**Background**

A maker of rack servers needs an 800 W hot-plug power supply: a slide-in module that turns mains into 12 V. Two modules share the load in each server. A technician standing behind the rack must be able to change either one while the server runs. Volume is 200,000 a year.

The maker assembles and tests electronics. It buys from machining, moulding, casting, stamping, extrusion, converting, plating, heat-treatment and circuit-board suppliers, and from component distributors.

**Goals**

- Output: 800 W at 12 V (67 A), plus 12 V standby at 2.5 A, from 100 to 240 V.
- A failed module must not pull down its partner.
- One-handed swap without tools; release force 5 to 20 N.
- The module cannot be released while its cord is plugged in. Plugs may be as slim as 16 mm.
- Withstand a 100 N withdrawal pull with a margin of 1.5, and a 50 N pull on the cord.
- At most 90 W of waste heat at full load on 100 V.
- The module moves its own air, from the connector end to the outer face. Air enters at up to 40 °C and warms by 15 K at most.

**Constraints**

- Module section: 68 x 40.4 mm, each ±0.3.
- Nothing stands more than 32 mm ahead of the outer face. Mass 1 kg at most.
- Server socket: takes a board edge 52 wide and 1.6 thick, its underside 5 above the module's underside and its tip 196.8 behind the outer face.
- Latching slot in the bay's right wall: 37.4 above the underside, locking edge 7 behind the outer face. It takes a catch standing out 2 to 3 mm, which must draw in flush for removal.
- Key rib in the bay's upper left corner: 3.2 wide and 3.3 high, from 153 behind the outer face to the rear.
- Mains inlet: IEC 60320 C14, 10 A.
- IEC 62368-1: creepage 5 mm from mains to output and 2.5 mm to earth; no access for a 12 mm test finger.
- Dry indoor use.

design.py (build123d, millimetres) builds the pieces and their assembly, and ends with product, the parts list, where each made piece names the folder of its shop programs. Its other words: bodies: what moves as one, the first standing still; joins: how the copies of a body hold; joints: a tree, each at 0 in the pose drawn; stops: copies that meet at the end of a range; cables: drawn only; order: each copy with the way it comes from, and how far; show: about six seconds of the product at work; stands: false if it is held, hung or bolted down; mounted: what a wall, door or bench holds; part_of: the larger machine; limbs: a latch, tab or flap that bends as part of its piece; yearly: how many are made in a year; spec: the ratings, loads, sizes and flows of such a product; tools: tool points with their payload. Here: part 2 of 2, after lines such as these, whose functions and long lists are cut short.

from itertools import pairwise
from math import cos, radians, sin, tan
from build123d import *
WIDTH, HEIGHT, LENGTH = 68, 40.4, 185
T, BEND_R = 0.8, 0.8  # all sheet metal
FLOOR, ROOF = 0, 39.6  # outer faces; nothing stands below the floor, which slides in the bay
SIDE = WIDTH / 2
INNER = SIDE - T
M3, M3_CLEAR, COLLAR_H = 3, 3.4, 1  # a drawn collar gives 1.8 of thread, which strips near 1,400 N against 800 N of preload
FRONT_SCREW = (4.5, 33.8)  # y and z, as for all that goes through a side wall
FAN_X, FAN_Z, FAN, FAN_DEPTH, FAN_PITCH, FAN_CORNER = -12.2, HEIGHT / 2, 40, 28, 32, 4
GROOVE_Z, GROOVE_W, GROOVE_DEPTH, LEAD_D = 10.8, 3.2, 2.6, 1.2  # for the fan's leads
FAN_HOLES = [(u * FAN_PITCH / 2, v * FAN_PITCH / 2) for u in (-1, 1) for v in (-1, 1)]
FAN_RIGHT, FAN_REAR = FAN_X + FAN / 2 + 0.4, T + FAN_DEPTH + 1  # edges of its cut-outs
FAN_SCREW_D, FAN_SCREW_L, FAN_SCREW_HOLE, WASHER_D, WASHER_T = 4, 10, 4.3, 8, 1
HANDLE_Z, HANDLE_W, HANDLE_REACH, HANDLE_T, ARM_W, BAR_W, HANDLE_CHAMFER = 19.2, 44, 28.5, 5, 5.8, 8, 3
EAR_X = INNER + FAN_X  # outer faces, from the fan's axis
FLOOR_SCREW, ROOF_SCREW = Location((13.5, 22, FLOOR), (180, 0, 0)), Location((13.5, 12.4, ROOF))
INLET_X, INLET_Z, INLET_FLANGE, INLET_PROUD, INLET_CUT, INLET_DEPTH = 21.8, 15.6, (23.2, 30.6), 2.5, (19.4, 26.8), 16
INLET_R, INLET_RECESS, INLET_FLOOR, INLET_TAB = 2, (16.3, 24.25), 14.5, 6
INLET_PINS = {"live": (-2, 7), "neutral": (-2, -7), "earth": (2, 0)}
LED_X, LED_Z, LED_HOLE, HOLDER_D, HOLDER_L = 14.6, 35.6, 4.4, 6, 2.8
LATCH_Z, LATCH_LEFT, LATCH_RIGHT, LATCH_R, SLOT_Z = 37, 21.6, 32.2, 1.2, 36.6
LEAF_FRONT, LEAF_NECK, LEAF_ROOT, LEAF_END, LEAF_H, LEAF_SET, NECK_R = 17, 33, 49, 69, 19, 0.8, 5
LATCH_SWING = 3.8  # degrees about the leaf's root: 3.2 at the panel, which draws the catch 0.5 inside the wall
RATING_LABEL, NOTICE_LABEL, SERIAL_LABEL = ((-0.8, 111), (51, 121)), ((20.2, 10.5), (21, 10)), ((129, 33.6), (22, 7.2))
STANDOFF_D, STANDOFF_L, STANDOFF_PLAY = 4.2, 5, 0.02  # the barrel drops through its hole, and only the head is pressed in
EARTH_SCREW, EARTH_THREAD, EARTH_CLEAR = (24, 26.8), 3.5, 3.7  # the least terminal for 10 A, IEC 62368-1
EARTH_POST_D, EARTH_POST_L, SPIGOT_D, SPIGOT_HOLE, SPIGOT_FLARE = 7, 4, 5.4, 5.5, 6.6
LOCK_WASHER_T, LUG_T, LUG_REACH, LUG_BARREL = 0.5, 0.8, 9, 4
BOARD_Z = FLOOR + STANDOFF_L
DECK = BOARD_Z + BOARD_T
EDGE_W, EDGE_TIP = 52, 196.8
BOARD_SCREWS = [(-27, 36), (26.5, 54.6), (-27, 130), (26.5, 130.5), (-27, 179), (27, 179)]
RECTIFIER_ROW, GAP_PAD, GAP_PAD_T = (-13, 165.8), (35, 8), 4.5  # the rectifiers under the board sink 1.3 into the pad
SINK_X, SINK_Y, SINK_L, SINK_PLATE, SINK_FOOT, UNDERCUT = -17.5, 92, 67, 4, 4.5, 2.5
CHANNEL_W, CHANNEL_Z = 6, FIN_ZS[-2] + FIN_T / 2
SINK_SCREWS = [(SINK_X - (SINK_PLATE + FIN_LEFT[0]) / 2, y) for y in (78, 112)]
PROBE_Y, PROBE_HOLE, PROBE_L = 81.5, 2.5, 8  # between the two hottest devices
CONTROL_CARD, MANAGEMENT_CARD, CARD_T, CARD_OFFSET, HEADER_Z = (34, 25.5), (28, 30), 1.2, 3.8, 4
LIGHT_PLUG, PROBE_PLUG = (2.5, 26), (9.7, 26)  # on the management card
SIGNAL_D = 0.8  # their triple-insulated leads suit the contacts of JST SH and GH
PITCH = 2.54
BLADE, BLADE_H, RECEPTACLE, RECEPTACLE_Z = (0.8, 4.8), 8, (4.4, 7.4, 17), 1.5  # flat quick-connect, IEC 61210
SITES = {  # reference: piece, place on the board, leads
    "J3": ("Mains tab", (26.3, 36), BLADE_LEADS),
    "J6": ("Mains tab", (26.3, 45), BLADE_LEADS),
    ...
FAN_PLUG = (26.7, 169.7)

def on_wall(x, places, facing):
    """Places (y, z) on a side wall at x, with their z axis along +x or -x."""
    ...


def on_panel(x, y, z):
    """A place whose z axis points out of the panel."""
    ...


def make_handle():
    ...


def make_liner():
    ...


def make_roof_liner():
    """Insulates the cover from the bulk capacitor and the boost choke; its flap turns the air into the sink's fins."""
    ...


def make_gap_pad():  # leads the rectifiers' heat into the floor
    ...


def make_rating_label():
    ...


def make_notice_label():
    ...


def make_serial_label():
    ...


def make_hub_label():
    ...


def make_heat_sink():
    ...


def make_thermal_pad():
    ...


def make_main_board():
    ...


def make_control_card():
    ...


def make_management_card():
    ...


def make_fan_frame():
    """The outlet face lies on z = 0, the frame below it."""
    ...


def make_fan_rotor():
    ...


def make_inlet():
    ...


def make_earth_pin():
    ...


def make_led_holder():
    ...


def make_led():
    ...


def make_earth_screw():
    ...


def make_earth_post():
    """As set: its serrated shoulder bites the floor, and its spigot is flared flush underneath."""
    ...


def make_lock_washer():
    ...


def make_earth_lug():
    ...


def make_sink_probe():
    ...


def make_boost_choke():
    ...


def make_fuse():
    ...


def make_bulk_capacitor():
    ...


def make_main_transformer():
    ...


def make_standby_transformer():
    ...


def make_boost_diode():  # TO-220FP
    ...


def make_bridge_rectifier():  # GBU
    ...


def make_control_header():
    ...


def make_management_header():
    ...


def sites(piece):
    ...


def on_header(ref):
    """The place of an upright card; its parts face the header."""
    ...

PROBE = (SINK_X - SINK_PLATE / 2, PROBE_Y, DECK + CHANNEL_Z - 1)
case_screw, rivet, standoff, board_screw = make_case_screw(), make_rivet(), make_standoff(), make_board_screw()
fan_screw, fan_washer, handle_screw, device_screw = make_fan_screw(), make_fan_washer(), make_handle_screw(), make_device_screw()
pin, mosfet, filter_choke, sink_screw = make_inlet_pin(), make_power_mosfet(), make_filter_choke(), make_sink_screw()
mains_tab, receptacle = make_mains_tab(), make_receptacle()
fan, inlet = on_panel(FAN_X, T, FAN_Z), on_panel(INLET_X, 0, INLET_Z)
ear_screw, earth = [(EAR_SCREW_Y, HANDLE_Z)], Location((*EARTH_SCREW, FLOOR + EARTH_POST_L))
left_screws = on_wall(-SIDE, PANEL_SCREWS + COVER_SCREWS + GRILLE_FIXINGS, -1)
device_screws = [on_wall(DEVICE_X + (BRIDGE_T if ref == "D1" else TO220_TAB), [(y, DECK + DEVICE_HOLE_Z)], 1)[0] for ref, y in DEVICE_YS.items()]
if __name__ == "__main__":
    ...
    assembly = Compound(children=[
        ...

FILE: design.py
        *[place * case_screw for place in [*left_screws, *on_wall(SIDE, [FRONT_SCREW], 1), FLOOR_SCREW, ROOF_SCREW]],  # Case screw
        Location((FAN_X, 0, HANDLE_Z)) * make_handle(),  # Handle-1
        *[place * handle_screw for side in (-1, 1) for place in on_wall(FAN_X + side * EAR_X, ear_screw, side)],  # Handle screw
        fan * make_fan_frame(),  # Fan frame-1

        fan * make_fan_rotor(),  # Fan rotor-1
        *[fan * Pos(x, y, T) * fan_washer for x, y in FAN_HOLES],  # Fan washer
        *[fan * Pos(x, y, T + WASHER_T) * fan_screw for x, y in FAN_HOLES],  # Fan screw
        inlet * make_inlet(),  # Inlet-1
        *[inlet * Pos(INLET_PINS[pole]) * pin for pole in ("live", "neutral")],  # Inlet pin
        inlet * Pos(INLET_PINS["earth"]) * make_earth_pin(),  # Earth pin-1
        on_panel(LED_X, 0, LED_Z) * make_led_holder(),  # LED holder-1
        on_panel(LED_X, HOLDER_L + 1, LED_Z) * make_led(),  # Status LED-1
        *[Location((x, y, FLOOR)) * standoff for x, y in BOARD_SCREWS],  # Standoff
        Location((*EARTH_SCREW, FLOOR)) * make_earth_post(),  # Earth post-1
        earth * make_lock_washer(),  # Lock washer-1
        earth * Location((0, 0, LOCK_WASHER_T), (0, 0, 180)) * make_earth_lug(),  # Earth lug-1
        earth * Pos(0, 0, LOCK_WASHER_T + LUG_T) * make_earth_screw(),  # Earth screw-1
        Location() * make_liner(),  # Liner-1
        Location() * make_roof_liner(),  # Roof liner-1
        Location((*RECTIFIER_ROW, FLOOR + T)) * make_gap_pad(),  # Gap pad-1
        Location((0, 0, BOARD_Z)) * make_main_board(),  # Main board-1
        *[Location((x, y, DECK)) * board_screw for x, y in BOARD_SCREWS],  # Board screw
        Location((SINK_X, SINK_Y, DECK)) * make_heat_sink(),  # Heat sink-1
        *[Location((x, y, BOARD_Z), (180, 0, 0)) * sink_screw for x, y in SINK_SCREWS],  # Sink screw
        Location(PROBE) * make_sink_probe(),  # Sink probe-1
        Location(Plane((SINK_X, SINK_Y, DECK), (0, 1, 0), (1, 0, 0))) * make_thermal_pad(),  # Thermal pad-1
        sites("Bridge rectifier")[0] * make_bridge_rectifier(),  # Bridge rectifier-1
        sites("Boost diode")[0] * make_boost_diode(),  # Boost diode-1
        sites("Boost MOSFET")[0] * mosfet,  # Boost MOSFET-1
        *[place * mosfet for place in sites("Power MOSFET")],  # Power MOSFET
        *[place * device_screw for place in device_screws],  # Device screw
        *[place * mains_tab for place in sites("Mains tab")],  # Mains tab
        *[place * Pos(0, 0, RECEPTACLE_Z) * receptacle for place in sites("Mains tab")],  # Receptacle
        sites("Fuse")[0] * make_fuse(),  # Fuse-1
        *[place * filter_choke for place in sites("Filter choke")],  # Filter choke
        sites("Boost choke")[0] * make_boost_choke(),  # Boost choke-1
        sites("Bulk capacitor")[0] * make_bulk_capacitor(),  # Bulk capacitor-1
        sites("Main transformer")[0] * make_main_transformer(),  # Main transformer-1
        sites("Standby transformer")[0] * make_standby_transformer(),  # Standby transformer-1
        sites("Control header")[0] * make_control_header(),  # Control header-1
        on_header("J4") * make_control_card(),  # Control card-1
        sites("Management header")[0] * make_management_header(),  # Management header-1
        on_header("J5") * make_management_card(),  # Management card-1
        Location((*RATING_LABEL[0], ROOF)) * make_rating_label(),  # Rating label-1
        Location((*NOTICE_LABEL[0], ROOF)) * make_notice_label(),  # Notice label-1
        Location(Plane((SIDE, *SERIAL_LABEL[0]), (0, 1, 0), (1, 0, 0))) * make_serial_label(),  # Serial label-1
        on_panel(FAN_X, 0, FAN_Z) * make_hub_label(),  # Hub label-1
    ])


def made(name, material, finish, **more):
    return {name: {"folder": name.lower().replace(" ", "_"), "material": material, "finish": finish, **more}}


def bought(name, sold_as, material, finish, grams, **more):
    return {name: {"bought": sold_as, "material": material, "finish": finish, "grams": grams, **more}}


def thread(d, pitch, start, end, male=True):
    return [{"male": male, "d": d, "pitch": pitch, "from": [0, 0, start], "to": [0, 0, end]}]


def copies(piece, count):
    return [f"{piece}-{k + 1}" for k in range(count)]


def put(names, way, travel=45):
    return {"put": [names] if isinstance(names, str) else names, "from": way, "travel": travel}


def wire(d, finish, *points):
    """A lead through these points, heading from each one's neighbour before to the one after."""
    ways = [Vector(points[min(k + 1, len(points) - 1)]) - Vector(points[max(k - 1, 0)]) for k in range(len(points))]
    return {"d": d, "finish": finish, "through": [["case", list(p), list(way.normalized())] for p, way in zip(points, ways)]}


def inlet_tab(pole):
    return INLET_X + INLET_PINS[pole][0], INLET_DEPTH + INLET_TAB, INLET_Z + INLET_PINS[pole][1]


def into_receptacle(ref):
    return [(*SITES[ref][1], DECK + RECEPTACLE_Z + RECEPTACLE[2] + z) for z in (3, -4)]


def in_channel(x, z, *ys):
    return [(SINK_X - CHANNEL_W / 2 + x, y, DECK + CHANNEL_Z + 1.5 + z) for y in (*ys, SINK_Y + SINK_L / 2, SINK_Y + SINK_L / 2 + 3)]


def to_card(plug, shift):
    return [tuple((on_header("J5") * Pos(plug[0] + shift, plug[1], CARD_T + out)).position) for out in (10, 0)]


def fan_lead(k, colour):
    """From the motor across the duct, back through the frame's groove, in under the cover's lip and along the sink to the plug."""
    x, z = (k % 2 - 0.5) * LEAD_D, (k // 2 - 0.5) * LEAD_D
    groove = [((FAN_X - (FAN - GROOVE_DEPTH) / 2 + x), y, FAN_Z + GROOVE_Z + z) for y in (6, 8, 11, FAN_REAR - 3, FAN_REAR)]
    plug = [(FAN_PLUG[0], FAN_PLUG[1] + 3 - 2 * k, DECK + up) for up in (14, 0)]
    return wire(LEAD_D, f"{colour} plastic", (FAN_X - 10.6 + 0.6 * k, 2.6 + x, FAN_Z + 5.8 + 0.9 * k), (FAN_X - 15.5, 2.6 + x, FAN_Z + GROOVE_Z + z), *groove,
                (x - 26, 37, 31 + z), (x - 22, 48, 36 + z), *in_channel(x - 1.3, z, 55, 60), (x - 12, 140, 34 + z), (x + 23, 150, 31 + z), (x + 27, 160, 29 + z), *plug)


def light_lead(side, colour):
    """Down under the roof screw, round the bracket and along the sink."""
    z = side * LEAD_D / 2
    return wire(SIGNAL_D, f"{colour} plastic", (LED_X + side * PITCH / 2, HOLDER_L + 5, LED_Z), (LED_X + side, 11, 32), (LED_X + side, 27, 32), (6, 36, 34 + z),
                (-14, 46, 36 + z), *in_channel(2.1, z, 55, 60), (-8, 142, 37 + z), *to_card(LIGHT_PLUG, side / 2))


def probe_lead(side):
    z = side * LEAD_D / 2
    return wire(SIGNAL_D, "white plastic", (PROBE[0], PROBE_Y - z, PROBE[2]), *in_channel(0.8, z, PROBE_Y + 3, PROBE_Y + 6), (-10, 141, 36 + z), *to_card(PROBE_PLUG, z))


STEEL, ABOVE, BELOW, FRONT, BEHIND, LEFT, RIGHT = "galvanised steel DX51D", [0, 0, 1], [0, 0, -1], [0, -1, 0], [0, 1, 0], [-1, 0, 0], [1, 0, 0]
ENAMEL = "#b4602a paint"
FAN_UNIT = "axial fan 40 x 28 12 V 12 W 28 CFM 650 Pa, four-wire, frame chamfered at the outlet and pocketed in its sides"
INLET_UNIT = "IEC 60320 C14 appliance inlet, 10 A 250 V, snap-in, 0.8 mm panel, cut-out 26.8 x 19.4, 4.8 mm tabs"
CAPTIVE = "cross-recessed pan head screw M3 x {} with captive spring and plain washers".format
DEVICES = ["Bridge rectifier-1", "Boost diode-1", "Boost MOSFET-1", *copies("Power MOSFET", 2)]
HEAVY_PARTS = ["Boost choke-1", "Bulk capacitor-1", "Main transformer-1"]
LARGE_PARTS = [*copies("Mains tab", 2), "Fuse-1", *copies("Filter choke", 2), *HEAVY_PARTS, "Standby transformer-1"]
STANDOFFS, CARDS = copies("Standoff", len(BOARD_SCREWS)), ("Control", "Management")

product = {
    "name": "800 W hot-plug server power supply",
    "yearly": 200000,
    "part_of": "rack server",
    "stands": False,
    "mounted": ["Base-1"],

    "pieces": {
        **made("Base", STEEL, "zinc steel"),
        **made("Cover", STEEL, "zinc steel"),
        **made("Front panel", STEEL, "zinc steel"),
        **made("Handle bracket", STEEL, "zinc steel"),
        **made("Rear grille", STEEL, "zinc steel"),
        **made("Latch", "stainless steel 420", "stainless steel"),
        **made("Release tab", "PC-ABS V0", "#a8325f plastic"),
        **made("Handle", "PA6-GF30 V0", "black plastic"),
        **made("Liner", "PC V0", "black plastic"),
        **made("Roof liner", "PC V0", "black plastic"),
        **made("Heat sink", "aluminium 6063-T6", "aluminium"),
        **made("Thermal pad", "silicone", "grey rubber"),  # ceramic-filled, 3 W/mK
        **made("Gap pad", "silicone", "grey rubber"),  # soft, ceramic-filled and tacky on one face, 3 W/mK
        **made("Main board", "FR4", "green plastic"),
        **made("Control card", "FR4", "green plastic"),
        **made("Management card", "FR4", "green plastic"),
        **made("Rating label", "PET", "white plastic"),
        **made("Notice label", "PET", "white plastic"),
        **made("Serial label", "PET", "white plastic"),
        **made("Hub label", "PET", "#96667c plastic"),
        **bought("Fan frame", FAN_UNIT, "PBT-GF30 V0", "black plastic", 28),
        **bought("Fan rotor", FAN_UNIT, "PBT-GF30 V0", "black plastic", 20),
        **bought("Inlet", INLET_UNIT, "PA6 V0", "black plastic", 7),
        **bought("Inlet pin", INLET_UNIT, "brass", "nickel", 1.1),
        **bought("Earth pin", INLET_UNIT, "brass", "nickel", 1.3),
        **bought("LED holder", "snap-in panel holder for a 3 mm LED", "PA6 V0", "grey plastic", 0.1),
        "Status LED": {"bought": "LED 3", "finish": "#4fb060 plastic"},
        **bought("Board screw", CAPTIVE(6), "steel", "zinc steel", 0.8, threads=thread(M3, 0.5, 0, -4.8)),
        **bought("Device screw", CAPTIVE(8), "steel", "zinc steel", 0.9, threads=thread(M3, 0.5, 0, -6.8)),
        **bought("Earth screw", "cross-recessed pan head screw M3.5 x 5, ISO 7045", "steel", "zinc steel", 0.9, threads=thread(EARTH_THREAD, 0.6, 0, -5)),
        **bought("Sink screw", "cross-recessed pan head screw M3 x 6 with locking patch", "steel", "zinc steel", 0.6, threads=thread(M3, 0.5, 0, -6)),
        **bought("Case screw", "cross-recessed screw M3 x 4 with locking patch, 120 degree countersunk head", "steel", "zinc steel", 0.25,
                 threads=thread(M3, 0.5, -0.7, -4)),
        **bought("Fan screw", "thread-forming fan screw 4 x 10, pan head 6.6", "steel", "nickel", 1.2, threads=thread(FAN_SCREW_D, -1.5, 0, -FAN_SCREW_L)),
        **bought("Handle screw", "thread-forming screw 2.5 x 6 for plastics, wafer head", "steel", "nickel", 0.35, threads=thread(2.5, -1.1, 0, -6)),
        **bought("Rivet", "countersunk tubular rivet 3.5 x 2.5", "steel", "zinc steel", 0.08, set=True),
        **bought("Standoff", "self-clinching standoff M3 x 5 for thin sheet", "steel", "zinc steel", 0.3, threads=thread(M3, 0.5, STANDOFF_L, 0, False)),
        **bought("Earth post", "serrated rivet bush M3.5 for 0.8 sheet", "steel", "zinc steel", 0.8, set=True, threads=thread(EARTH_THREAD, 0.6, EARTH_POST_L, 0, False)),
        **bought("Fan washer", "plastic washer M4, 4.3 x 8 x 1, nylon", "PA6", "black plastic", 0.05),
        **bought("Lock washer", "toothed lock washer M3.5, DIN 6798 J", "spring steel", "zinc steel", 0.08),
        **bought("Earth lug", "crimp ring terminal M3.5, 1.5-2.5 mm2", "copper", "tin", 0.6),
        **bought("Mains tab", "quick-connect board tab 4.8 x 0.8", "brass", "tin", 0.3),
        **bought("Receptacle", "fully insulated crimp receptacle 4.8 x 0.8, 1.5-2.5 mm2", "brass, nylon sleeve", "blue plastic", 0.9),
        **bought("Sink probe", "NTC thermistor probe 10k, 2.4 x 7, with leads and plug", "epoxy", "black plastic", 0.1),
        **bought("Fuse", "cartridge fuse 5 x 20 T 12.5 A 250 V, leaded and sleeved", "ceramic", "black plastic", 2),
        **bought("Filter choke", "common-mode choke 2 x 2 mH 10 A", "ferrite, enamelled winding", ENAMEL, 14),
        # Losses are those at full load on 100 V; the five devices put 32 W into the sink
        **bought("Boost choke", "toroid choke 340 uH 10 A, 220 uH at the crest, 60 turns on a High Flux ring 27 x 14.7 x 14, loss 6 W",
                 "powder core, enamelled winding", ENAMEL, 68),
        **bought("Bulk capacitor", "electrolytic capacitor 470 uF 450 V 105 C, 30 x 40", "aluminium", "#30261f plastic", 42),
        **bought("Main transformer", "resonant transformer PQI35/23, 16:1:1, 170 uH, leakage 12 uH, 12 V 67 A, loss 6 W", "ferrite and copper", "dark grey plastic", 105),
        **bought("Standby transformer", "flyback transformer EQ18, 12 V 2.5 A and 20 V 50 mA, loss 0.8 W", "ferrite and copper", "yellow plastic", 14),
        **bought("Bridge rectifier", "bridge rectifier GBU 800 V 20 A, loss 15 W", "epoxy", "black plastic", 4),
        **bought("Boost MOSFET", "MOSFET 600 V 45 milliohm TO-220FP, loss 8 W", "epoxy", "black plastic", 2),
        **bought("Power MOSFET", "MOSFET 600 V 120 milliohm TO-220FP, loss 2.7 W", "epoxy", "black plastic", 2),
        **bought("Boost diode", "silicon carbide diode 650 V 8 A TO-220FP, loss 3.5 W", "epoxy", "black plastic", 2),
        **bought("Control header", "right-angle pin header 2.54, 13 ways with 12 pins", "brass, PBT strip", "black plastic", 0.8),
        **bought("Management header", "right-angle pin header 2.54, 2 x 10", "brass, PBT strip", "black plastic", 1.5),
    },
    "bodies": {"case": ["Base-1"], "rotor": ["Fan rotor-1"]},
    "joins": [
        *[[standoff, "Base-1", "press"] for standoff in STANDOFFS],  # clinched: the sheet flows into a groove
        ["Earth post-1", "Base-1", "stake"],
        ["Release tab-1", "Latch-1", "overmould"],
        *[[rivet, piece, "stake"] for rivet, piece in zip(copies("Rivet", 4), ["Latch-1"] * 2 + ["Rear grille-1"] * 2)],
        *[[pin, "Inlet-1", "press"] for pin in [*copies("Inlet pin", 2), "Earth pin-1"]],
        ["Inlet-1", "Front panel-1", "snap"],
        ["LED holder-1", "Front panel-1", "snap"],
        ["Status LED-1", "LED holder-1", "snap"],
        *[[part, "Main board-1", "solder"] for part in DEVICES + LARGE_PARTS],
        *[[part, "Main board-1", "glue"] for part in HEAVY_PARTS],
        *[[f"{card} header-1", board, "solder"] for card in CARDS for board in (f"{card} card-1", "Main board-1")],
        *[[receptacle, tab, "press"] for receptacle, tab in zip(copies("Receptacle", 2), copies("Mains tab", 2))],
        ["Sink probe-1", "Heat sink-1", "glue"],
        ["Gap pad-1", "Base-1", "glue"],
        *[[f"{name} label-1", "Cover-1", "glue"] for name in ("Rating", "Notice", "Serial")],
        ["Hub label-1", "Front panel-1", "glue"],
        ["Roof liner-1", "Cover-1", "glue"],
    ],
    "joints": [{"name": "fan", "type": "hinge", "on": "case", "moves": "rotor", "at": [FAN_X, T, FAN_Z], "axis": BEHIND}],
    "limbs": [{"name": "latch", "of": "Latch-1", "box": [[0, -30, 0], [40, LEAF_ROOT, HEIGHT]], "at": [INNER - T / 2, LEAF_ROOT, LATCH_Z],
               "axis": BELOW, "range": [0, LATCH_SWING], "with": ["Release tab-1"]}],
    "stops": [{"joint": "latch", "at": 0, "between": ["latch", "Cover-1"]}, {"joint": "latch", "at": LATCH_SWING, "between": ["latch", "Front panel-1"]}],
    # Mains leads are 2 mm2, soldered and sleeved at the inlet's tabs before it is snapped in.
    # The thin leads come with their plugs, and have reinforced insulation for 125 C
    "cables": [
        wire(2.8, "brown plastic", inlet_tab("live"), (20.5, 26, 25), (23.5, 31, 31), *into_receptacle("J3")),
        wire(2.8, "blue plastic", inlet_tab("neutral"), (19.5, 25, 10.5), (17.5, 30, 17), (17, 35, 28), (22, 42, 32), *into_receptacle("J6")),
        wire(2.8, "#9db52a plastic", inlet_tab("earth"), (22, 25, 18.5), (14, 25.5, 19), (10.6, 27, 12),
             *[(EARTH_SCREW[0] - LUG_REACH - x, EARTH_SCREW[1], FLOOR + EARTH_POST_L + LOCK_WASHER_T + LUG_BARREL / 2) for x in (2.5, 0.5, -2)]),
        *[fan_lead(k, colour) for k, colour in enumerate(("black", "red", "yellow", "blue"))],
        light_lead(-1, "black"), light_lead(1, "red"), probe_lead(-1), probe_lead(1),
    ],
    "order": [
        put("Base-1", ABOVE), put(STANDOFFS, BELOW, 10), put("Earth post-1", ABOVE, 10),
        {"put": ["Liner-1"], "path": [[0, 0, 6], [3, 0, 0], [0, 0, 40]]}, put("Gap pad-1", ABOVE),
        {"group": "board", "steps": [
            put("Main board-1", ABOVE), put(LARGE_PARTS, ABOVE),
            *[{"group": card, "steps": [put(f"{card} card-1", ABOVE), put(f"{card} header-1", LEFT, 10)]} for card in CARDS],
            *[put(f"@{card}", ABOVE) for card in CARDS],
            {"group": "sink", "steps": [
                put("Heat sink-1", ABOVE), put("Sink probe-1", ABOVE, 15), put("Thermal pad-1", RIGHT, 25), put(DEVICES, RIGHT, 25),
                put(copies("Device screw", 5), RIGHT, 25)]},
            put("@sink", ABOVE), put(copies("Sink screw", 2), BELOW, 10)]},
        {"put": ["@board"], "path": [[0, 0, 3], [0.5, 0, 0], [0, 0, 45]]}, put(copies("Board screw", len(BOARD_SCREWS)), ABOVE),
        {"group": "front", "steps": [
            put("Front panel-1", FRONT), put("Hub label-1", FRONT, 15), {"put": ["Fan frame-1", "Fan rotor-1"], "path": [[2, 0, 0], [0, 30, 0]]},
            put(copies("Fan washer", 4), FRONT, 15), put(copies("Fan screw", 4), FRONT, 25), put("LED holder-1", FRONT, 15), put("Status LED-1", BEHIND, 35),
            put("Handle bracket-1", BEHIND), put("Handle-1", FRONT, 15), put("Handle screw-1", LEFT, 10), put("Handle screw-2", RIGHT, 35),
            put(["Inlet-1", *copies("Inlet pin", 2), "Earth pin-1"], FRONT, 55)]},
        put("@front", FRONT), put(copies("Case screw", 3), LEFT, 10), put("Case screw-9", BELOW, 10),
        put("Lock washer-1", ABOVE), {"put": ["Earth lug-1"], "path": [[0, 0, 5], [4, 0, 0], [0, 0, 35]]}, put("Earth screw-1", ABOVE),
        put(copies("Receptacle", 2), ABOVE, 25),
        {"group": "lid", "steps": [
            put("Cover-1", ABOVE), put("Roof liner-1", BELOW),
            {"group": "release", "steps": [put("Latch-1", ABOVE), put("Release tab-1", FRONT, 15)]},  # moulded on, not pushed on
            {"put": ["@release"], "path": [[-5, 0, 0], [0, 0, -45]]}, put("Rear grille-1", BEHIND, 15), put(copies("Rivet", 4), RIGHT, 10)]},
        {"put": ["@lid"], "path": [[3, 0, 0], [0, 0, 45]]},
        put(copies("Case screw", 7)[3:], LEFT, 10), put("Case screw-8", RIGHT, 10), put("Case screw-10", ABOVE, 10),
        put(["Rating label-1", "Notice label-1"], ABOVE, 10), put("Serial label-1", RIGHT, 10),
    ],
    "show": [
        {"light": True, "seconds": 0.5}, {"move": {"fan": 2160}, "seconds": 3, "steady": True}, {"light": False, "seconds": 0.5},
        {"move": {"latch": LATCH_SWING}, "seconds": 1}, {"move": {"latch": 0}, "seconds": 1},
    ],
    "spec": {
        "size": [None, HANDLE_REACH + EDGE_TIP, HEIGHT], "volts": 230, "watts": 800,  # takes 100 to 240 V; the watts are its output
        "mates": [["Inlet-1", "C14"], ["Front panel-1", "fan 40 seat"]],
        "swap": {"pull": FRONT, "grip": "Handle-1", "release": "latch", "tools": False},
        "air": {"in": BEHIND, "watts": 80, "rise": 15},
        "loads": [{"on": "Handle-1", "newtons": 100, "way": FRONT, "at": [FAN_X, BAR_W - HANDLE_REACH, HANDLE_Z]},
                  {"on": "Inlet-1", "newtons": 50, "way": FRONT, "at": [INLET_X, INLET_FLOOR, INLET_Z]}],  # the cord's pull, IEC 60320
    },
}
